Hi, I want us to offer a bare frame for 13-inch FPV quadcopters, about 2,000 a year. The buyers are small crews who carry survey gear and light cargo, fly outdoors in most weather and pay for their own repairs. When they crash, it's usually one corner that breaks. A pilot should be able to fix that in the field in 15 minutes with hand tools, without disturbing the flight boards, and one spare should suit any corner.

Each motor pulls up to 40 N. The battery is up to 2.5 kg and the payload up to 4 kg, both held by 25 mm straps, for 8.4 kg all up. It has to take 2 g in flight and a 10 g belly landing at full load. So that the tuning holds, no motor mount may lift more than 4 mm at full thrust. Keep at least 60 mm between neighbouring propeller tips. With propellers off, the frame must lie in a case 520 mm square inside, and it should weigh under 750 g.

Buyers fit their own equipment. Motors have four M4 on a 30 mm circle or four M3 on 19 mm, and need a 9.5 mm hole for the shaft end. Flight boards are 30.5 mm square with M3, stacked up to 20 mm high. Video transmitters come as 20 or 25.5 mm square with M2, or 30.5 mm with M3; the receiver is 20 mm square with M2. There are two XT60 panel sockets for the battery and one SMA bulkhead antenna. The camera is 19 mm wide with M2 holes in its sides, and the pilot sets it by hand anywhere from level to 40 degrees up.

---

**How far apart the motors sit**

A 13-inch propeller is 330 mm across, so a 60 mm gap needs neighbouring motors at least 390 mm apart. With the arms near 45 degrees, that means a wheelbase of at least 557 mm. The case sets the other limit: at 650 mm, with 39 mm of arm beyond each motor, the frame is just over 520 mm long. Bending grows with the cube of arm length, so I stay near the short end, at 575 mm. The arms lie 45.5 degrees from the cross axis. Motors are then 403 mm apart across and 410 mm fore and aft, and the frame measures 459 x 467 mm over its tips.

It fits the case as it is, so folding arms gain nothing here. They would add four hinges where the bending is greatest, and any play there would reach the flight controller.

**The arm**

The worst steady load is 40 N at the motor. From the outer arm bolt, 70 mm from the centre, the lever is 217.5 mm, so the moment is 8.7 N m.

Carbon tube is the lightest answer. A 16/14 mm tube weighs about 20 g over 270 mm, but it needs a separate motor plate and clamps that stop it twisting, all of which a crew would have to stock. A flat arm is one piece with the motor pad cut into it. I choose flat, 20 mm wide and 8 mm thick, in carbon-epoxy laminate with its outer plies along the arm, at 60 GPa.

- Lift: 40 x 217.5³ / (3 x 60,000 x 853) = 2.7 mm, before the root gives. At 7 mm thick the same sum gives 4.0 mm and leaves nothing for the root.
- Stress across the 4.3 mm bolt hole: 8,700 / (15.7 x 8² / 6) = 52 MPa, and I expect about 72 MPa at the hole's edge, against 700 MPa in bending. Stiffness decides the size, not strength.
- Mass: about 78 g each.

Aluminium arms of this size would be as stiff, but they weigh 540 g a set instead of 310 g and take the frame to about 940 g. Phenolic sheet is cut just as easily, but at about an eighth of the stiffness the pad would lift 21 mm. It must not be used for any of these plates.

**Changing an arm without opening the body**

The repair need settles the middle of the frame. If the arm bolts had loose nuts inside the body, the top deck and perhaps the boards might have to come off. So the arms go under the main plate, with a clamp plate below them. Twelve flanged M4 x 16 bolts enter from below into nuts pressed into the main plate.

Each arm has two bolts, 27 mm apart on its centre line, so it fits any corner. Its root sits in a socket of a root guide between the two plates. The guide comes from the same pressing as the arms, so that it is as thick as they are and the plates clamp both. Two 3 mm dowels line up the guide and both plates.

Thrust pries the arm about the edge of the main plate, 82 mm out. If the inner bolt held that alone it would see 40 x 205.5 / 39 = 211 N. The bolts are stainless, and an M4 in A2-70 yields at about 450 x 8.78 = 3,950 N. At 2.5 N m it would carry 3,100 N of that before the twist of tightening is added, so I set 1.5 N m, which clamps with about 1.5 / (0.2 x 0.004) = 1,900 N.

Two things could trap an arm. The screws that carry the flight boards have their heads in the arm layer, so each arm root is forked, 7 mm wide round a 5.7 mm head. The corner standoffs stand over the arms, so their screws are countersunk 0.14 mm below the face. To change an arm, the pilot unscrews the motor and leaves it on its leads, takes out two bolts, eases the guide bolt on each side half a turn and pulls the arm outward.

**A body between four propellers**

The battery and payload ride on a top deck, 35 mm above the main plate on twelve bought stainless steel standoffs. Hanging them underneath would need legs; this frame can land on its bolt heads. The deck is 115 mm wide, with three rows of 27 mm slots for the 25 mm straps.

That width can't continue to the ends. At the tail, a 115 mm body would reach inside the propeller circles. The top plate therefore narrows to 74 mm, then to 55 mm at the tail and 50 mm at the nose, and stays about 15 mm clear of the circles in plan. A wide load must respect the same limit.

Motor leads run along the arms and enter through the open sides. The bolt tips stand 2.5 mm above the main plate, and carbon conducts, so nylon spacers seat the boards 3 mm above those tips. That leaves 26.5 mm of screw for the stack. The transmitter has the rear bay, the receiver sits above it, and the battery sockets have windows in the tail.

**Camera and antenna**

The camera hangs between two side plates. On each side one M2 screw is the pivot and a second runs in an arc slot, whose ends stop it at 0 and 40 degrees. Tightening the screws holds the angle. The pivot is 14.5 mm above the main plate, because the camera's rear lower corner swings on a 13.1 mm radius. The nose is cut hollow, which leaves 50 degrees between the lens axis and the top plate at full tilt.

The side plates have tabs in both decks. Standoffs and sheet vary in height, so hard shoulders at both ends would rattle or jam. A 3 mm EPDM pad under the top deck, squeezed by 0.5 mm, takes up the difference without more screws.

The antenna sits in a TPU mount pushed over the two tail standoffs. It gives in a crash, where a rigid bracket would pass the blow to the connector.

**Making and assembling 2,000**

All the plates, arms and the guide are drilled and routed from flat sheet. A moulded shell would need large tools and couldn't be mended by the piece. Three thicknesses cover everything: 8 mm for arms and guide, 3 mm for the main plate and 2.5 mm for the rest. Routing asks for rounded inside corners, and for reliefs where a square tab must seat. The pad is die-cut and the antenna mount is injection moulded.

Assembly starts with the nuts in the main plate, then its screws, spacers and standoffs. Upside down, it takes the guide, arms, clamp plate and M4 bolts. Upright again, it takes the camera with its plates, the pad, the antenna mount and the top deck with twelve screws. Reaching the boards means removing those twelve; changing an arm doesn't.

**Check against the brief**

- Tip gap: met, 403 - 330 = 73 mm.
- Case: met, 459 x 467 mm.
- Mass: met, at about 713 g against 750 g: arms 310 g, plates, guide and small parts 260 g, hardware 143 g. Sheet 0.1 mm over its thickness would add about 13 g. I had aimed for 590 g.
- Motor mount lift: to be tested. The beam gives 2.7 mm, and I expect 3.2 mm with the root.
- 2 g in flight: 2 x 10 x 6.5 = 130 N on the deck; to be tested.
- 10 g landing: to be tested. I estimate 315 MPa in the deck against 550 MPa, a factor of 1.7.
- Arm change: one spare fits any corner and the boards stay put; the 15 minutes are to be timed, with fresh thread lock on the four disturbed bolts. It takes about a day to cure fully, so the bolts must be shown to hold by their tightening until then. A spare from another pressing may differ from the guide by 0.2 mm, which the clamp plate must take up by bending; that is to be tested too.
- Board stack: met, 20 mm against 26.5 mm of screw, less a nut.
- Straps and mounting patterns: met, with 27 mm slots for 25 mm straps; motors M4 on 30 mm and M3 on 19 mm round a 9.5 mm hole; boards M3 on 30.5 mm; transmitter M2 on 20 and 25.5 mm, M3 on 30.5 mm; receiver M2 on 20 mm; two XT60 windows; a 6.4 mm SMA hole; camera plates 19 mm apart.
- Camera tilt: 0 to 40 degrees met; its hold in a crash is to be tested.
- Outdoor use: to be tested. Blackened steel screws, zinc-plated nuts and aluminium standoffs would all touch carbon and could corrode in the wet, and checks at service aren't enough for parts that hold the arms and the load. So they are all stainless steel; this adds 53 g in the standoffs, and the frame still meets its limit. Stainless threads can seize in each other, so the M4 bolts must still be shown to come out freely after several arm changes.
- Volume: not shown yet. 2,000 frames are 20,000 routed pieces a year, so the routing time per frame must be worked out against the shop's hours.

One more weak spot: with 0.3 kg of motor and propeller, an arm rings at √(40 / 0.0032 / 0.3) / 2π = 32 Hz. That is low, and the flight controller's tuning has to allow for it. This stays open: before release it must be worked out against the propeller speeds and the controller's filters, and the arm stiffened if they clash.

design.py (build123d, millimetres) builds the pieces and their assembly, and ends with product, the parts list, where each made piece names the folder of its shop programs.

FILE: design.py
"""13-inch FPV quadcopter frame: four flat arms clamped under a two-deck body. The nose points to -y.

The kit is sold bare. Motors, propellers, boards, leads and battery are the buyer's, so it has no drives; no battery strap or battery pad is fitted.
"""
from math import asin, cos, degrees, hypot, radians, sin, sqrt, tan

from build123d import *


# Plates and arms are routed from hot-pressed sheet of 1.55 g/cm3, within 0.1 of its thickness.
# Full thrust lifts a motor pad 3.2 and stresses its arm to 72 MPa; a landing of 10 g at full load stresses the deck to 315 MPa
CARBON_SHEET = "carbon-epoxy laminate, T700 prepreg with 3K twill faces"
ARM_LAY_UP = "0/90 with the outer plies along the arm, 60 GPa and 700 MPa in bending"
PLATE_LAY_UP = "0/90 with a third at +-45, 45 GPa and 550 MPa in bending"
# The shop lists no carbon grade, so these pieces are booked under its nearest. That is a name only: phenolic sheet may not be put in their place
LAMINATE = "phenolic laminate"

# Layers, from below; the clamp, top and camera plates come from one sheet
PLATE_T = 2.5
CLAMP_T = TOP_T = CAMERA_PLATE_T = PLATE_T
ARM_T = 8
MAIN_T = 3
STANDOFF_L = 35

# Holes and edges
M2_CLEAR, M2_5_CLEAR, M3_CLEAR, M4_CLEAR = 2.2, 2.7, 3.2, 4.3  # ISO 273 fine
M4_WIDE = 4.5  # ISO 273 medium, in the clamp plate, which meets twelve bolts at once
DOWEL_PRESS, DOWEL_SLIP = 2.97, 3.1  # reamed in the root guide, drilled in the plates
WINDOW_R, TIGHT_R = 1.2, 0.8  # inside radius of a routed window, and of a corner that must clear a square part
LEAD_IN = 0.3  # on corners and mouths that meet in assembly
ROOT_LEAD_IN = 0.5  # round the undersides of arms and root guide
EDGE_BREAK = 0.3  # on the other edges of outlines and windows, which are drawn sharp

# Standard parts
M2, M3, M4 = 2, 3, 4
PITCH = {M2: 0.4, M3: 0.5, M4: 0.7}
BUTTON_HEAD = {M3: (5.7, 1.65, 2), M4: (7.6, 2.2, 2.5)}  # ISO 7380: across, high, key
FLANGE = (9.4, 0.8)  # ISO 7380-2 M4: across, thickness
FLAT_HEAD, FLAT_HEAD_SUNK = (6.72, 2), 0.14  # ISO 10642 M3: across, key; it lies under the face that the arm bears on
CAP_HEAD, CAPTIVE_WASHER = (3.8, 2, 1.5), (5, 0.3)  # ISO 4762 M2: across, high, key; outside, thickness
PRESS_NUT = {M3: (4.25, 5.56, 1.5), M4: (6.4, 8.74, 2)}  # KFS2 broaching nut: hole in the plate, body across, body high
NUT_SHANK_L, NUT_BITE = 1.5, 0.06  # the shank's knurl is 0.4 over its hole and broaches its way in; it is drawn plain, as seated
PLATE_SCREW_L, STACK_SCREW_L, ARM_BOLT_L, CAMERA_SCREW_L = 8, 35, 16, 6
DOWEL_D, DOWEL_L = 3, 12  # ISO 2338
STANDOFF_D, STANDOFF_THREAD_L = 6, 10
SPACER_AF, SPACER_L = 5.5, 4  # seats the flight stack 3 above the tips of the guide bolts, and leaves it 26 of thread

# Arms; lengths run from the centre of the frame
WHEELBASE = 575
MOTOR_AT = WHEELBASE / 2
ARM_ANGLE = 45.5  # from the cross axis
ARM_W = 20
FLARE, FLARE_R = 35, 70  # the shank widens this far short of the motor
LOBE, LOBE_W, LOBE_R = 11, 32, 9
WAIST_W, WAIST_R = 28, 18
SPEAR, SPEAR_R = 43, 3.5  # from the motor to where the flanks of the tip would meet
MOTOR_CIRCLES = ((30, M4_CLEAR), (19, M3_CLEAR))  # motor bases: 4 x M4 on 30, 4 x M3 on 19
SHAFT_HOLE = 9.5
ROOT_AT, ROOT_R = 17, 2.5
FORK_W = 7  # clears the head of the stack screw
ARM_BOLTS_AT = (43, 70)  # both on the centre line, so that any arm fits any corner

# Root guide and clamp plate
GUIDE_BOLTS = ((24, 0), (-24, 0), (0, 43), (0, -34))
DOWELS = ((0, 0), (0, 33))  # they set main plate, guide and clamp plate to each other, one way round only
GUIDE_RIM, GUIDE_R = 6, 5.5
GUIDE_HOLE, GUIDE_HOLES_AT = 10, 11  # lightening
SOCKET_MOUTH, SOCKET_PLAY, SOCKET_R = 29, 0.15, 2
CLAMP_W, CLAMP_TAIL, CLAMP_NOSE, CLAMP_REACH = 62, 50, -41, 78
CLAMP_END_R, CLAMP_BLEND_R = 7, 10
STACK = 30.5  # flight stack, 30.5 square with M3
STACK_ACCESS = 6.5  # a stack screw comes out through the clamp plate

# Body outline
DECK_W, DECK_L, DECK_R = 115, 127, 5
BAY_W, BAY_START, BAY_BLEND_R = 74, 78, 28
STEP_R = 4
TAIL_W, TAIL_END, TAIL_R = 55, 163, 8
TAIL_STEP = (121, 130)
TAIL_NOTCH_W, TAIL_NOTCH_AT = 23, 155
NOSE_W = 50
NOSE_STEP = (-126, -138)
HORN_R = 3.5
MAIN_DECK_L, MAIN_TAIL_W = 132, 46  # the wide part of the main plate, and its tail

# Standoffs, on the +x side
CORNER_POST, INNER_POST, TAIL_POST, NOSE_POST = (52.5, 59), (22, 62), (17, 159), (22.5, -163)

# Openings of the top plate, on the +x side
STRAP_SLOT_L, STRAP_PITCH = 27, 38
CENTRE_SLOT_W, SIDE_SLOT_W = 5, 3.5
LONG_SLOT_X = (28, 32)
LONG_SLOTS_Y = ((68, 120), (-66, -128))  # from the deck to the point
LONG_SLOT_POINT, LONG_SLOT_HEEL = 7, 3
BRACKET_WINDOW = ((23, 19), (31, 24), (34, 21), (34, 13), (28, 9), (28, -14), (35, -20), (31, -24), (23, -18))
ANGLED_WINDOW = ((4, 62), (9, 62), (17, 71), (7, 71))
XT60_AT, XT60_WINDOW, XT60_SCREWS = (14, 141), (16.2, 8.5), 20  # XT60E1-M battery socket: housing 15.8 x 8.2, two M2.5
XT60_NECK = 1.8  # opens each screw hole to the window, where a web of 0.55 would splinter
RECEIVER_Y, RECEIVER = 105, 20  # 20 square with M2
TIE_SLOT, TIE_SLOTS_Y = (10, 2), (-118, -130)
NOSE_NUT = (18, -124)  # for a fitting under the nose; the nuts stand on the plate, so that its screws draw them in

# Openings of the main plate
VTX_Y, VTX_VENT_D = 104, 20
VTX_SQUARES = ((20, 45, M2_CLEAR), (25.5, 0, M2_CLEAR), (30.5, 45, M3_CLEAR))  # video transmitter: side, turn of the first hole, hole
SIDE_WINDOW = ((38, 21), (52, 35))  # inner and outer corner, between two arms
MAIN_WINDOWS = ((-100, 30, 42), (-55, 28, 14), (138, 30, 18))  # on the centre line: middle, width, length
LIGHTENING_R = 4

# Camera bay; the camera plate's sizes run from the pivot
CAMERA_W = 19  # micro FPV camera, 19 wide with M2 holes
CAMERA_FRONT, CAMERA_BACK, LENS_D, LENS_REACH, CAMERA_THREAD_L = 5, 9, 14, 15, 4
PIGTAIL_D, PIGTAIL_DROP, PLUG_AT, PLUG = 1.8, 4, (20, -82), (5, 5, 2.8)  # the camera's pigtail and its JST-SH plug
CAMERA_Y, PIVOT_H = -148, 14.5  # the top plate stays 50 degrees off the lens axis at full tilt
LOCK_RADIUS, TILT = 6, 40
CAMERA_PLATE_FRONT, CAMERA_PLATE_FOOT, CAMERA_PLATE_HEAD = -11, 16, 10
GUARD, GUARD_R = -17, 16  # the bow that shields the lens
TOP_TAB, FOOT_TAB = (-1, 8), (2, 14)  # middle and length
TAB_PLAY, TAB_SIDE_PLAY, TAB_TIP_PLAY = 0.1, 0.2, 0.4  # the side play takes up the sheet's thickness and the camera's width
TAB_POCKET = 1.6
# A rubber pad under the top plate presses the camera plates onto the main plate; routed and bought heights leave it squeezed 10 to 25%
PAD, PAD_T, PAD_SQUEEZE = (31, 20), 3, 0.5
PAD_SLOT, PAD_R = (3, TOP_TAB[1] + 2 * TAB_PLAY), 0.5

# Antenna mount; its sizes run from the line of the tail standoffs
MOUNT_T = 4  # the most that a long-thread SMA jack clamps
MOUNT_BAR = (-7.5, 3.5)
MOUNT_WINDOW_W, MOUNT_WINDOW_END = 18, 5
TONGUE_END, TONGUE_R = 20, 4
SMA_Y, SMA_D, COAX_W = 10, 6.4, 3  # SMA bulkhead, 1/4-36; the lead slips in through the neck
RIB_DEPTH, RIB_START = 10, -2  # a rib runs from sleeve to sleeve round the tongue, and keeps the antenna upright
SLEEVE_D, SLEEVE_L, SLEEVE_GRIP, DRAFT = 9, 12, 0.15, 1  # both sleeves go on with about 60 N

# Heights over the floor, of each layer's underside, the camera's pivot and the roof; the frame rests on its M4 bolt heads
CLAMP_Z = BUTTON_HEAD[M4][1]
ARM_Z = CLAMP_Z + CLAMP_T
MAIN_Z = ARM_Z + ARM_T
STANDOFF_Z = MAIN_Z + MAIN_T
TOP_Z = STANDOFF_Z + STANDOFF_L
CAMERA_Z = STANDOFF_Z + PIVOT_H
ROOF_Z = TOP_Z + TOP_T


def polar(radius, angle):
    return radius * cos(radians(angle)), radius * sin(radians(angle))


def pair(x, y):
    return [(x, y), (-x, y)]


def four(x, y):
    return [(x, y), (-x, y), (-x, -y), (x, -y)]


ARM_ANGLES = (ARM_ANGLE, 180 - ARM_ANGLE, 180 + ARM_ANGLE, -ARM_ANGLE)
ARM_BOLTS = [polar(at, angle) for angle in ARM_ANGLES for at in ARM_BOLTS_AT]
M4_BOLTS = [*GUIDE_BOLTS, *ARM_BOLTS]
STACK_SCREWS = four(STACK / 2, STACK / 2)
CORNER_POSTS = four(*CORNER_POST)
BODY_POSTS = [*pair(*TAIL_POST), *four(*INNER_POST), *pair(*NOSE_POST)]
POSTS = [*CORNER_POSTS, *BODY_POSTS]
CAMERA_PLATE_X = (CAMERA_W + CAMERA_PLATE_T) / 2


def rounded(corners):
    """A polygon through corners (x, y, radius); a radius of 0 leaves the corner sharp."""
    with BuildSketch(mode=Mode.PRIVATE) as polygon:
        Polygon(*[corner[:2] for corner in corners], align=None)
        for x, y, radius in corners:
            if radius:
                fillet(polygon.vertices().sort_by_distance((x, y, 0))[0], radius)
    return polygon.sketch


def both_sides(half):
    """The corners of the +x side, followed by their images on the -x side."""
    return [*half, *[(-x, y, radius) for x, y, radius in reversed(half)]]


def body_outline(side):
    """Outline of a body plate: its +x side from the tail forward, then the nose with two horns and the hollow for the lens."""
    x, y = NOSE_POST
    hollow_r = x**2 / (4 * HORN_R)  # touches both horns, and reaches as far back as they do
    touch = Vector(x, y) + (Vector(0, y + HORN_R - hollow_r) - Vector(x, y)).normalized() * HORN_R
    neck = (NOSE_W / 2, y + sqrt(HORN_R**2 - (NOSE_W / 2 - x) ** 2), STEP_R)
    corners = both_sides([*reversed([*side, neck])])
    with BuildSketch(mode=Mode.PRIVATE) as outline:
        with BuildLine():
            Polyline(*[corner[:2] for corner in corners])
            for way in (1, -1):
                ThreePointArc((way * neck[0], neck[1]), (way * (x + HORN_R), y), (way * touch.X, touch.Y))
            ThreePointArc(touch, (0, y + HORN_R), (-touch.X, touch.Y))
        make_face()
        for corner_x, corner_y, radius in corners:
            fillet(outline.vertices().sort_by_distance((corner_x, corner_y, 0))[0], radius)
    return outline.sketch


def tab_slots(middle, length):
    """The two slots for a tab of the camera plates, with relieved corners."""
    across, along = CAMERA_PLATE_T + 2 * TAB_SIDE_PLAY, length + 2 * TAB_PLAY
    inset = TIGHT_R / 2
    with BuildSketch(mode=Mode.PRIVATE) as slots:
        with Locations(*pair(CAMERA_PLATE_X, CAMERA_Y + middle)):
            Rectangle(across, along)
            with Locations(*four(across / 2 - inset, along / 2 - inset)):
                Circle(TIGHT_R)
    return slots.sketch


def led_in(d):
    """A hole's radius and that of its chamfered mouth."""
    return d / 2, d / 2 + LEAD_IN


def underside(points):
    """Places on the face at z = 0, for holes that are entered from below."""
    return [inverted(point, 0) for point in points]


def make_arm():
    side = [(ROOT_AT, FORK_W / 2, WINDOW_R), (ROOT_AT, ARM_W / 2, ROOT_R), (MOTOR_AT - FLARE, ARM_W / 2, FLARE_R),
            (MOTOR_AT - LOBE, LOBE_W / 2, LOBE_R), (MOTOR_AT, WAIST_W / 2, WAIST_R), (MOTOR_AT + LOBE, LOBE_W / 2, LOBE_R)]
    fork_at = hypot(*STACK_SCREWS[0])
    corners = [(fork_at, FORK_W / 2, 0), *side, (MOTOR_AT + SPEAR, 0, SPEAR_R), *[(x, -y, r) for x, y, r in reversed(side)], (fork_at, -FORK_W / 2, 0)]
    with BuildPart() as arm:
        with BuildSketch():
            add(rounded(corners[::-1]))
            with Locations((fork_at, 0)):
                Circle(FORK_W / 2, mode=Mode.SUBTRACT)
        extrude(amount=ARM_T)
        chamfer(arm.edges().group_by(Axis.Z)[0], ROOT_LEAD_IN)
        with Locations((MOTOR_AT, 0)):
            Hole(SHAFT_HOLE / 2)
            for circle, hole in MOTOR_CIRCLES:
                with PolarLocations(circle / 2, 4, start_angle=45):
                    Hole(hole / 2)
        with Locations(*underside((at, 0) for at in ARM_BOLTS_AT)):
            CounterSinkHole(*led_in(M4_CLEAR), counter_sink_angle=90)
    return arm.part


def make_top_plate():
    side = [(TAIL_NOTCH_W / 2, TAIL_NOTCH_AT, WINDOW_R), (TAIL_NOTCH_W / 2, TAIL_END, WINDOW_R), (TAIL_W / 2, TAIL_END, TAIL_R),
            (TAIL_W / 2, TAIL_STEP[1], STEP_R), (BAY_W / 2, TAIL_STEP[0], STEP_R), (BAY_W / 2, BAY_START, BAY_BLEND_R),
            (DECK_W / 2, DECK_L / 2, DECK_R), (DECK_W / 2, -DECK_L / 2, DECK_R), (BAY_W / 2, -BAY_START, BAY_BLEND_R),
            (BAY_W / 2, NOSE_STEP[0], STEP_R), (NOSE_W / 2, NOSE_STEP[1], STEP_R)]
    inner, outer = LONG_SLOT_X
    with BuildPart() as plate:
        extrude(body_outline(side), amount=TOP_T, dir=(0, 0, 1))
        # Strap slots and windows
        with BuildSketch():
            with GridLocations(0, STRAP_PITCH, 1, 3):
                SlotOverall(STRAP_SLOT_L, CENTRE_SLOT_W, rotation=90)
                with Locations(*pair(CORNER_POST[0], 0)):
                    SlotOverall(STRAP_SLOT_L, SIDE_SLOT_W, rotation=90)
            with Locations(*pair(*XT60_AT)):
                RectangleRounded(*XT60_WINDOW, TIGHT_R)
                Rectangle(XT60_SCREWS, XT60_NECK)
                with GridLocations(XT60_SCREWS, 0, 2, 1):
                    Circle(M2_5_CLEAR / 2)
            with Locations(*[(0, y) for y in TIE_SLOTS_Y]):
                SlotOverall(*TIE_SLOT)
        extrude(amount=TOP_T, mode=Mode.SUBTRACT)
        # Pockets in the underside for the camera plates
        extrude(tab_slots(*TOP_TAB), amount=TAB_POCKET, mode=Mode.SUBTRACT)
        # Shaped windows, alike on both sides
        windows = [BRACKET_WINDOW, ANGLED_WINDOW, [(x, -y) for x, y in ANGLED_WINDOW]]
        for start, end in LONG_SLOTS_Y:
            way = 1 if end > 0 else -1
            windows.append([(inner, start), (outer, start + way * LONG_SLOT_HEEL), (outer, end - way * LONG_SLOT_POINT), (inner, end)])
        for window in windows:
            for way in (1, -1):
                extrude(rounded([(way * x, y, WINDOW_R) for x, y in window]), amount=TOP_T, dir=(0, 0, 1), mode=Mode.SUBTRACT)
        with Locations(*[upright(post, TOP_T) for post in POSTS]):
            CounterSinkHole(*led_in(M3_CLEAR), counter_sink_angle=90)
        with Locations(*pair(*NOSE_NUT)):
            Hole(PRESS_NUT[M3][0] / 2)
        with Locations((0, RECEIVER_Y)), GridLocations(RECEIVER, RECEIVER, 2, 2):
            Hole(M2_CLEAR / 2)
    return plate.part


def make_main_plate():
    side = [(MAIN_TAIL_W / 2, TAIL_END, STEP_R), (MAIN_TAIL_W / 2, MAIN_DECK_L / 2, TAIL_R), (DECK_W / 2, MAIN_DECK_L / 2, DECK_R),
            (DECK_W / 2, -MAIN_DECK_L / 2, DECK_R), (NOSE_W / 2, -MAIN_DECK_L / 2, STEP_R)]
    side_window = [*[(x, -y) for x, y in SIDE_WINDOW], *reversed(SIDE_WINDOW)]
    with BuildPart() as plate:
        extrude(body_outline(side), amount=MAIN_T, dir=(0, 0, 1))
        with BuildSketch():
            for turn in (0, 180):
                add(rounded([(x, y, LIGHTENING_R) for x, y in side_window]), rotation=turn)
            for middle, width, length in MAIN_WINDOWS:
                with Locations((0, middle)):
                    RectangleRounded(width, length, LIGHTENING_R)
            add(tab_slots(*FOOT_TAB))
        extrude(amount=MAIN_T, mode=Mode.SUBTRACT)
        with Locations(*underside(BODY_POSTS)):
            CounterSinkHole(*led_in(M3_CLEAR), counter_sink_angle=90)
        # The corner standoffs stand over the arms, on countersunk screws
        with Locations(*underside(CORNER_POSTS)):
            CounterSinkHole(M3_CLEAR / 2, FLAT_HEAD[0] / 2 + FLAT_HEAD_SUNK, counter_sink_angle=90)
        with Locations(*underside(DOWELS)):
            CounterSinkHole(*led_in(DOWEL_SLIP), counter_sink_angle=90)
        with Locations(*M4_BOLTS):
            Hole(PRESS_NUT[M4][0] / 2)
        with Locations(*STACK_SCREWS):
            Hole(PRESS_NUT[M3][0] / 2)
        with Locations((0, VTX_Y)):
            Hole(VTX_VENT_D / 2)
            for square, turn, hole in VTX_SQUARES:
                with PolarLocations(square / sqrt(2), 4, start_angle=turn):
                    Hole(hole / 2)
    return plate.part


def make_clamp_plate():
    """A cross, with a limb under each arm."""
    along, across = polar(1, ARM_ANGLE)
    limb = [(CLAMP_W / 2, (CLAMP_W * across - ARM_W) / (2 * along), CLAMP_BLEND_R),
            *[(CLAMP_REACH * along - side * across, CLAMP_REACH * across + side * along, CLAMP_END_R) for side in (-ARM_W / 2, ARM_W / 2)]]
    nose, tail = [((abs(y) * along - ARM_W / 2) / across, y, CLAMP_BLEND_R) for y in (CLAMP_NOSE, CLAMP_TAIL)]
    with BuildPart() as plate:
        extrude(rounded(both_sides([nose, *[(x, -y, r) for x, y, r in reversed(limb)], *limb, tail])), amount=CLAMP_T)
        with Locations(*underside(M4_BOLTS)):
            CounterSinkHole(*led_in(M4_WIDE), counter_sink_angle=90)
        with Locations(*DOWELS):
            Hole(DOWEL_SLIP / 2)
        with Locations(*STACK_SCREWS):
            Hole(STACK_ACCESS / 2)
    return plate.part


def make_root_guide():
    """A socket for each arm, and between the sockets a lobe for each guide bolt."""
    (side, _), _, (_, rear), (_, front) = GUIDE_BOLTS
    along, across = polar(1, ARM_ANGLE)
    floor, flank = ROOT_AT - SOCKET_PLAY, ARM_W / 2 + SOCKET_PLAY
    socket = [(u * along - v * across, u * across + v * along, radius) for u, v, radius in
              ((SOCKET_MOUTH, -flank, WINDOW_R), (floor, -flank, SOCKET_R), (floor, flank, SOCKET_R), (SOCKET_MOUTH, flank, WINDOW_R))]
    quarter = [(side + GUIDE_RIM, GUIDE_RIM, GUIDE_R), *socket]
    half = [(GUIDE_RIM, front - GUIDE_RIM, GUIDE_R), *[(x, -y, r) for x, y, r in reversed(quarter)], *quarter, (GUIDE_RIM, rear + GUIDE_RIM, GUIDE_R)]
    with BuildPart() as guide:
        extrude(rounded(both_sides(half)), amount=ARM_T)
        with PolarLocations(GUIDE_HOLES_AT, 4):
            Hole(GUIDE_HOLE / 2)
        chamfer(guide.edges().group_by(Axis.Z)[0], ROOT_LEAD_IN)
        with Locations(*underside(GUIDE_BOLTS)):
            CounterSinkHole(*led_in(M4_CLEAR), counter_sink_angle=90)
        with Locations(*underside(DOWELS)):
            CounterSinkHole(*led_in(DOWEL_PRESS), counter_sink_angle=90)
    return guide.part


def make_camera_plate():
    """Drawn about the pivot: x runs toward the tail, y up."""
    foot, ceiling = -PIVOT_H, STANDOFF_L - PIVOT_H
    head = ceiling - PAD_T + PAD_SQUEEZE
    slack = degrees(asin((M2_CLEAR - M2) / 2 / LOCK_RADIUS))  # the lock screw's play, taken off each end of its slot
    with BuildPart() as plate:
        with BuildSketch():
            add(rounded([(CAMERA_PLATE_FRONT, foot, LEAD_IN), (CAMERA_PLATE_FOOT, foot, LEAD_IN), (CAMERA_PLATE_HEAD, head, LEAD_IN),
                         (CAMERA_PLATE_FRONT, head, LEAD_IN), (GUARD, 0, GUARD_R)]))
            # Tabs with rounded leads, and a relief at each root
            for (middle, length), shoulder, tip in ((FOOT_TAB, foot, foot - MAIN_T), (TOP_TAB, head, ceiling + TAB_POCKET - TAB_TIP_PLAY)):
                with Locations((middle, shoulder)):
                    RectangleRounded(length, 2 * abs(tip - shoulder), LEAD_IN)
                    with Locations(*pair(length / 2 + WINDOW_R, 0)):
                        Circle(WINDOW_R, mode=Mode.SUBTRACT)
            SlotArc(Edge.make_circle(LOCK_RADIUS, start_angle=slack - TILT, end_angle=-slack), M2_CLEAR, mode=Mode.SUBTRACT)
        extrude(amount=CAMERA_PLATE_T)
        Hole(M2_CLEAR / 2)
    return plate.part


def make_camera_pad():
    """The top tabs of the camera plates pass through it and keep it in place."""
    with BuildPart() as pad:
        with BuildSketch():
            RectangleRounded(*PAD, WINDOW_R)
            with Locations(*pair(CAMERA_PLATE_X, 0)):
                RectangleRounded(*PAD_SLOT, PAD_R, mode=Mode.SUBTRACT)
        extrude(amount=PAD_T)
    return pad.part


def make_antenna_mount():
    """Drawn on the face that lies against the top plate, sleeves upward."""
    post_x, window_start = TAIL_POST[0], TAIL_NOTCH_AT - TAIL_POST[1]
    half = [(post_x, MOUNT_BAR[0], TONGUE_R), (post_x, MOUNT_BAR[1], 0), (TAIL_NOTCH_W / 2, MOUNT_BAR[1], WINDOW_R), (TAIL_NOTCH_W / 2, TONGUE_END, TONGUE_R)]
    rib_t = (TAIL_NOTCH_W - MOUNT_WINDOW_W) / 2
    rib = [(MOUNT_WINDOW_W / 2, TONGUE_END - rib_t, TONGUE_R - rib_t), (MOUNT_WINDOW_W / 2, RIB_START, WINDOW_R), (post_x, RIB_START, 0), *half[1:]]
    with BuildPart() as mount:
        with BuildSketch():
            add(rounded(both_sides(half)))
            with Locations((0, (window_start + MOUNT_WINDOW_END) / 2)):
                RectangleRounded(MOUNT_WINDOW_W, MOUNT_WINDOW_END - window_start, LEAD_IN, mode=Mode.SUBTRACT)
            with Locations((0, SMA_Y)):
                Circle(SMA_D / 2, mode=Mode.SUBTRACT)
                Rectangle(COAX_W, SMA_Y, align=(Align.CENTER, Align.MAX), mode=Mode.SUBTRACT)
        extrude(amount=MOUNT_T)
        with BuildSketch(Plane.XY.offset(MOUNT_T)):
            add(rounded(both_sides(rib)))
        extrude(amount=RIB_DEPTH - MOUNT_T, taper=DRAFT)
        with Locations(*pair(post_x, 0)):
            Cone(SLEEVE_D / 2, SLEEVE_D / 2 - SLEEVE_L * tan(radians(DRAFT)), SLEEVE_L, align=(Align.CENTER, Align.CENTER, Align.MIN))
            Hole((STANDOFF_D - SLEEVE_GRIP) / 2)
        # Lead-in for the standoffs
        mouths = mount.edges().group_by(Axis.Z)[-1].filter_by(lambda edge: edge.radius < STANDOFF_D / 2)
        chamfer(mouths, LEAD_IN)
    return mount.part


def make_button_screw(d, length, flange=None):
    across, high, key = BUTTON_HEAD[d]
    lead = 0.7 * PITCH[d]
    with BuildPart() as screw:
        with BuildSketch(Plane.XZ):
            with BuildLine():
                Polyline((0.2 * across, high), (0, high), (0, -length), (d / 2 - lead, -length), (d / 2, lead - length), (d / 2, 0), (across / 2, 0), (across / 2, 0.15 * high))
                RadiusArc((across / 2, 0.15 * high), (0.2 * across, high), -0.55 * across)
            make_face()
        revolve(axis=Axis.Z)
        if flange:
            Cylinder(flange[0] / 2, flange[1], align=(Align.CENTER, Align.CENTER, Align.MIN))
        with BuildSketch(Plane.XY.offset(high)):
            RegularPolygon(key / 2, 6, major_radius=False)
        extrude(amount=-0.63 * high, mode=Mode.SUBTRACT)
    return screw.part


def make_corner_screw():
    """Countersunk; drawn from the top of its head."""
    across, key = FLAT_HEAD
    high = (across - M3) / 2
    with BuildPart() as screw:
        with BuildSketch(Plane.XZ):
            Polygon((0, 0), (0, -PLATE_SCREW_L), (M3 / 2 - LEAD_IN, -PLATE_SCREW_L), (M3 / 2, LEAD_IN - PLATE_SCREW_L), (M3 / 2, -high), (across / 2, 0), align=None)
        revolve(axis=Axis.Z)
        with BuildSketch():
            RegularPolygon(key / 2, 6, major_radius=False)
        extrude(amount=-0.7 * high, mode=Mode.SUBTRACT)
    return screw.part


def make_camera_screw():
    # The captive washer is drawn in one with the screw
    across, high, key = CAP_HEAD
    outside, thickness = CAPTIVE_WASHER
    with BuildPart() as screw:
        with Locations((0, 0, thickness)):
            Cylinder(across / 2, high, align=(Align.CENTER, Align.CENTER, Align.MIN))
            Cylinder(M2 / 2, CAMERA_SCREW_L, align=(Align.CENTER, Align.CENTER, Align.MAX))
        chamfer([screw.edges().sort_by(Axis.Z)[end] for end in (0, -1)], 0.2)
        Cylinder(outside / 2, thickness, align=(Align.CENTER, Align.CENTER, Align.MIN))
        with BuildSketch(Plane.XY.offset(thickness + high)):
            RegularPolygon(key / 2, 6, major_radius=False)
        extrude(amount=-high / 2, mode=Mode.SUBTRACT)
    return screw.part


def make_dowel():
    with BuildPart() as dowel:
        Cylinder(DOWEL_D / 2, DOWEL_L, align=(Align.CENTER, Align.CENTER, Align.MIN))
        chamfer(dowel.edges().filter_by(GeomType.CIRCLE), LEAD_IN)
    return dowel.part


def make_standoff():
    """Tapped M3 at both ends."""
    # The outside is knurled, and is drawn plain
    with BuildPart() as standoff:
        Cylinder(STANDOFF_D / 2, STANDOFF_L, align=(Align.CENTER, Align.CENTER, Align.MIN))
        chamfer(standoff.edges().filter_by(GeomType.CIRCLE), LEAD_IN)
        with Locations(inverted((0, 0), 0), upright((0, 0), STANDOFF_L)):
            CounterSinkHole(*led_in(M3), STANDOFF_THREAD_L, counter_sink_angle=90)
    return standoff.part


def make_stack_spacer():
    with BuildPart() as spacer:
        with BuildSketch():
            RegularPolygon(SPACER_AF / 2, 6, major_radius=False)
        extrude(amount=SPACER_L)
        Hole(M3 / 2)
        chamfer(spacer.edges().filter_by(GeomType.CIRCLE), LEAD_IN)
    return spacer.part


def make_press_nut(d):
    hole, across, high = PRESS_NUT[d]
    with BuildPart() as nut:
        Cylinder(across / 2, high, align=(Align.CENTER, Align.CENTER, Align.MIN))
        Cylinder((hole + NUT_BITE) / 2, NUT_SHANK_L, align=(Align.CENTER, Align.CENTER, Align.MAX))
        chamfer([nut.edges().sort_by(Axis.Z)[end] for end in (0, -1)], LEAD_IN)
        Hole(d / 2)
    return nut.part


def make_camera():
    """The buyer's camera, about its pivot, looking along -y."""
    with BuildPart() as camera:
        with BuildSketch(Plane.XZ.offset(-CAMERA_BACK)):
            RectangleRounded(CAMERA_W, CAMERA_W, 2)
        extrude(amount=CAMERA_BACK + CAMERA_FRONT)
        with BuildSketch(Plane.XZ.offset(CAMERA_FRONT)):
            Circle(LENS_D / 2)
        extrude(amount=LENS_REACH - CAMERA_FRONT)
        chamfer(camera.edges().sort_by(Axis.Y)[0], 0.8)
        with BuildSketch(Plane.XZ.offset(LENS_REACH)):
            Circle(LENS_D / 3)
        extrude(amount=-0.5, mode=Mode.SUBTRACT)
        for way in (1, -1):
            with Locations(*[Plane((way * CAMERA_W / 2, y, 0), z_dir=(way, 0, 0)) for y in (0, LOCK_RADIUS)]):
                Hole(M2 / 2, CAMERA_THREAD_L)
    return camera.part


def make_camera_plug():
    with BuildPart() as plug:
        Box(*PLUG, align=(Align.CENTER, Align.MIN, Align.MIN))
        with Locations((0, PLUG[1], PLUG[2])):
            Box(1, PLUG[1] / 2, 0.5, align=(Align.CENTER, Align.MAX, Align.MIN))
    return plug.part


def upright(point, z):
    return Location((*point, z))


def inverted(point, z):
    return Location((*point, z), (0, 180, 0))


def copies(piece, first, last):
    return [f"{piece}-{number}" for number in range(first, last + 1)]


def thread(d, start, end, male=False):
    return {"male": male, "d": d, "pitch": PITCH[d], "from": start, "to": end}


if __name__ == "__main__":
    arm, camera_plate, standoff = make_arm(), make_camera_plate(), make_standoff()
    plate_screw, stack_screw = (make_button_screw(M3, length) for length in (PLATE_SCREW_L, STACK_SCREW_L))
    arm_bolt, corner_screw, camera_screw = make_button_screw(M4, ARM_BOLT_L, FLANGE), make_corner_screw(), make_camera_screw()
    nut_m3, nut_m4, dowel, stack_spacer = make_press_nut(M3), make_press_nut(M4), make_dowel(), make_stack_spacer()
    beside_camera = [Location((way * (CAMERA_W / 2 + CAMERA_PLATE_T), CAMERA_Y + y, CAMERA_Z), (0, way * 90, 0)) for way in (1, -1) for y in (0, LOCK_RADIUS)]

    assembly = Compound(children=[
        Location((0, 0, MAIN_Z)) * make_main_plate(),  # Main plate-1
        Location((0, 0, TOP_Z)) * make_top_plate(),  # Top plate-1
        Location((0, 0, CLAMP_Z)) * make_clamp_plate(),  # Clamp plate-1
        Location((0, 0, ARM_Z)) * make_root_guide(),  # Root guide-1
        *[upright(point, ARM_Z - (DOWEL_L - ARM_T) / 2) * dowel for point in DOWELS],  # Dowel
        *[Location((0, 0, ARM_Z), (0, 0, angle)) * arm for angle in ARM_ANGLES],  # Arm
        *[upright(post, STANDOFF_Z) * standoff for post in POSTS],  # Standoff
        *[Location((x - CAMERA_PLATE_T / 2, CAMERA_Y, CAMERA_Z), (90, 90, 0)) * camera_plate for x in (CAMERA_PLATE_X, -CAMERA_PLATE_X)],  # Camera plate
        upright((0, CAMERA_Y + TOP_TAB[0]), TOP_Z - PAD_T) * make_camera_pad(),  # Camera pad-1
        inverted((0, TAIL_POST[1]), TOP_Z) * make_antenna_mount(),  # Antenna mount-1
        *[upright(point, STANDOFF_Z) * nut_m4 for point in M4_BOLTS],  # Press nut M4
        *[upright(point, STANDOFF_Z) * nut_m3 for point in STACK_SCREWS],  # Press nut M3
        *[upright(point, ROOF_Z) * nut_m3 for point in pair(*NOSE_NUT)],  # Press nut M3
        *[inverted(point, CLAMP_Z) * arm_bolt for point in M4_BOLTS],  # Arm bolt, thread lock
        *[inverted(point, MAIN_Z) * stack_screw for point in STACK_SCREWS],  # Stack screw, thread lock
        *[upright(point, STANDOFF_Z + PRESS_NUT[M3][2]) * stack_spacer for point in STACK_SCREWS],  # Stack spacer
        *[inverted(post, MAIN_Z + FLAT_HEAD_SUNK) * corner_screw for post in CORNER_POSTS],  # Corner screw, thread lock
        *[inverted(post, MAIN_Z) * plate_screw for post in BODY_POSTS],  # Plate screw, thread lock
        *[upright(post, ROOF_Z) * plate_screw for post in POSTS],  # Plate screw, thread lock
        Location((0, CAMERA_Y, CAMERA_Z)) * make_camera(),  # Camera-1
        upright(PLUG_AT, STANDOFF_Z) * make_camera_plug(),  # Camera plug-1
        *[place * camera_screw for place in beside_camera],  # Camera screw, thread lock
    ])

    CARBON, SCREW = "#363736 plastic", "stainless steel"
    UP, DOWN = [0, 0, 1], [0, 0, -1]
    THRUST, FULL_THROTTLE_G = 40, 2  # newtons from each motor, and what the four make of 8.4 kg all up
    BATTERY_KG, PAYLOAD_KG = 2.5, 4  # strapped to the deck
    ARM_BOLT, STACK_SCREW, CORNER_SCREW, PLATE_SCREW, CAMERA_SCREW = (
        f"{name}, thread lock" for name in ("Arm bolt", "Stack screw", "Corner screw", "Plate screw", "Camera screw"))

    product = {
        "name": "13-inch FPV quadcopter frame",
        "yearly": 2000,
        "pieces": {
            "Main plate": {"folder": "main_plate", "material": LAMINATE, "finish": CARBON},
            "Top plate": {"folder": "top_plate", "material": LAMINATE, "finish": CARBON},
            "Clamp plate": {"folder": "clamp_plate", "material": LAMINATE, "finish": CARBON},
            "Root guide": {"folder": "root_guide", "material": LAMINATE, "finish": CARBON},
            "Arm": {"folder": "arm", "material": LAMINATE, "finish": CARBON},
            "Camera plate": {"folder": "camera_plate", "material": LAMINATE, "finish": CARBON},
            "Camera pad": {"folder": "camera_pad", "material": "rubber EPDM", "finish": "black rubber"},
            "Antenna mount": {"folder": "antenna_mount", "material": "TPU", "finish": "#24252a plastic"},
            "Standoff": {"bought": f"knurled round standoff M3 x {STANDOFF_L}, female-female, outside {STANDOFF_D}, stainless steel",
                         "material": "stainless steel 304", "finish": "stainless steel",
                         "threads": [thread(M3, [0, 0, 0], [0, 0, STANDOFF_THREAD_L]), thread(M3, [0, 0, STANDOFF_L], [0, 0, STANDOFF_L - STANDOFF_THREAD_L])]},
            "Stack spacer": {"bought": f"hexagon spacer M3 x {SPACER_L}, threaded through, {SPACER_AF} across flats, nylon", "material": "PA6", "finish": "black plastic",
                             "threads": [thread(M3, [0, 0, 0], [0, 0, SPACER_L])]},
            "Dowel": {"bought": f"ISO2338 {DOWEL_D}x{DOWEL_L}", "finish": "stainless steel"},
            **{f"Press nut M{d}": {"bought": f"broaching press nut KFS2-M{d}, knurled shank", "material": "stainless steel 304", "finish": "stainless steel",
                                   "threads": [thread(d, [0, 0, high], [0, 0, -NUT_SHANK_L])]} for d, (_, _, high) in PRESS_NUT.items()},
            ARM_BOLT: {"bought": f"flanged button head screw M4 x {ARM_BOLT_L}, ISO 7380-2, A2-70", "material": "stainless steel 304", "finish": SCREW,
                       "threads": [thread(M4, [0, 0, 0], [0, 0, -ARM_BOLT_L], male=True)]},
            STACK_SCREW: {"bought": f"ISO7380 M3x{STACK_SCREW_L}", "finish": SCREW},
            CORNER_SCREW: {"bought": f"ISO10642 M3x{PLATE_SCREW_L}", "finish": SCREW},
            PLATE_SCREW: {"bought": f"ISO7380 M3x{PLATE_SCREW_L}", "finish": SCREW},
            CAMERA_SCREW: {"bought": f"socket cap screw M2 x {CAMERA_SCREW_L} with captive washer, ISO 10644, A2-70", "material": "stainless steel 304", "finish": SCREW,
                           "threads": [thread(M2, [0, 0, 0], [0, 0, CAPTIVE_WASHER[1] - CAMERA_SCREW_L], male=True)]},
            "Camera": {"bought": "micro FPV camera 19 x 19, aluminium case", "material": "aluminium 6061-T6", "finish": "black paint", "grams": 8,
                       "threads": [thread(M2, [way * CAMERA_W / 2, y, 0], [way * (CAMERA_W / 2 - CAMERA_THREAD_L), y, 0]) for way in (1, -1) for y in (0, LOCK_RADIUS)]},
            "Camera plug": {"bought": "JST-SH plug, 3 ways, on the camera's pigtail", "material": "PA6", "finish": "white plastic", "grams": 0.1},
        },
        "bodies": {"frame": ["Main plate-1"], "camera": ["Camera-1", *copies(CAMERA_SCREW, 1, 4)]},
        "joins": [*[[nut, "Main plate-1", "press"] for nut in copies("Press nut M4", 1, 12) + copies("Press nut M3", 1, 4)],
                  *[[nut, "Top plate-1", "press"] for nut in copies("Press nut M3", 5, 6)],
                  *[[pin, "Root guide-1", "press"] for pin in copies("Dowel", 1, 2)],
                  *[["Antenna mount-1", post, "press"] for post in copies("Standoff", 5, 6)]],
        # The four camera screws are eased to set the tilt; at 0.2 N m they clamp both plates to the camera
        "joints": [{"name": "camera tilt", "type": "hinge", "on": "frame", "moves": "camera", "at": [0, CAMERA_Y, CAMERA_Z], "axis": [-1, 0, 0],
                    "range": [0, TILT], "holds_by": ["Camera-1", "Camera plate-1"]}],
        # Both lock screws meet the ends of their slots; one side is named
        "stops": [{"joint": "camera tilt", "at": angle, "between": [f"{CAMERA_SCREW}-2", "Camera plate-1"]} for angle in (0, TILT)],
        # The frame has no supply. In an aircraft the camera's pigtail (5 V at 0.2 A, ground, video) plugs into the buyer's flight controller;
        # here its plug lies loose on the main plate
        "cables": [{"d": PIGTAIL_D, "finish": "black rubber", "through": [["camera", [0, CAMERA_Y + CAMERA_BACK, CAMERA_Z - PIGTAIL_DROP], [0, 1, 0]],
                                                                       ["frame", [*PLUG_AT, STANDOFF_Z + PLUG[2] / 2], [0, 1, 0]]]}],
        # M4 is drawn down to 1.5 N m and M3 to 0.7. In service an arm slides out with its own two bolts gone and the guide bolt
        # on each side eased half a turn; the flight stack and the standoffs stay as they are
        "order": [
            {"put": ["Main plate-1"]},
            {"put": copies("Press nut M4", 1, 12) + copies("Press nut M3", 1, 4), "from": UP, "travel": 10},
            # The plate is turned over. Its screws hang in their holes, and the driver holds each while a standoff is spun onto it
            {"put": copies(STACK_SCREW, 1, 4) + copies(CORNER_SCREW, 1, 4) + copies(PLATE_SCREW, 1, 8), "from": DOWN, "travel": 45},
            {"put": copies("Stack spacer", 1, 4) + copies("Standoff", 1, 12), "from": UP, "travel": 40},
            # It stands on its standoffs, with a rest under each motor pad; each layer drops onto the dowels or into its socket
            {"group": "guide", "steps": [{"put": ["Root guide-1"]}, {"put": copies("Dowel", 1, 2), "from": DOWN, "travel": 20}]},
            {"put": ["@guide"], "from": DOWN, "travel": 20},
            {"put": copies("Arm", 1, 4), "from": DOWN, "travel": 20},
            {"put": ["Clamp plate-1"], "from": DOWN, "travel": 20},
            {"put": copies(ARM_BOLT, 1, 12), "from": DOWN, "travel": 30},
            # It is turned upright again
            {"group": "camera cage", "steps": [
                {"put": ["Camera-1"]},
                *[step for plate, way in ((1, 1), (2, -1)) for step in (
                    {"put": [f"Camera plate-{plate}"], "from": [way, 0, 0], "travel": 15},
                    {"put": copies(CAMERA_SCREW, 2 * plate - 1, 2 * plate), "from": [way, 0, 0], "travel": 15})]]},
            {"put": ["@camera cage"], "from": UP, "travel": 50},
            {"put": ["Camera pad-1"], "from": UP, "travel": 15},
            {"put": ["Camera plug-1"], "from": UP, "travel": 20},
            {"put": ["Antenna mount-1"], "from": UP, "travel": 25},
            {"group": "top deck", "steps": [{"put": ["Top plate-1"]}, {"put": copies("Press nut M3", 5, 6), "from": UP, "travel": 10}]},
            {"put": ["@top deck"], "from": UP, "travel": 30},
            {"put": copies(PLATE_SCREW, 9, 20), "from": UP, "travel": 20},
        ],
        "show": [{"move": {"camera tilt": TILT}, "seconds": 2.5}, {"move": {"camera tilt": TILT / 2}, "seconds": 1.5}, {"move": {"camera tilt": 0}, "seconds": 2}],
        "tools": [{"on": "Top plate-1", "at": [0, 0, ROOF_Z], "payload_kg": PAYLOAD_KG}],
        "carries": [{"on": ["Top plate-1"], "newtons": FULL_THROTTLE_G * 10 * (BATTERY_KG + PAYLOAD_KG)}],
        "spec": {
            "size": [459, 467, 55],
            "grams": 713,
            "mates": [["Arm-1", "PCD 30"], ["Arm-1", "PCD 19"], ["Main plate-1", f"holes {STACK}"], ["Top plate-1", f"holes {RECEIVER}"]],
            "loads": [{"on": f"Arm-{number}", "newtons": THRUST, "way": UP, "at": [*polar(MOTOR_AT, angle), MAIN_Z]} for number, angle in enumerate(ARM_ANGLES, 1)],
            "use": "outdoor",
        },
    }
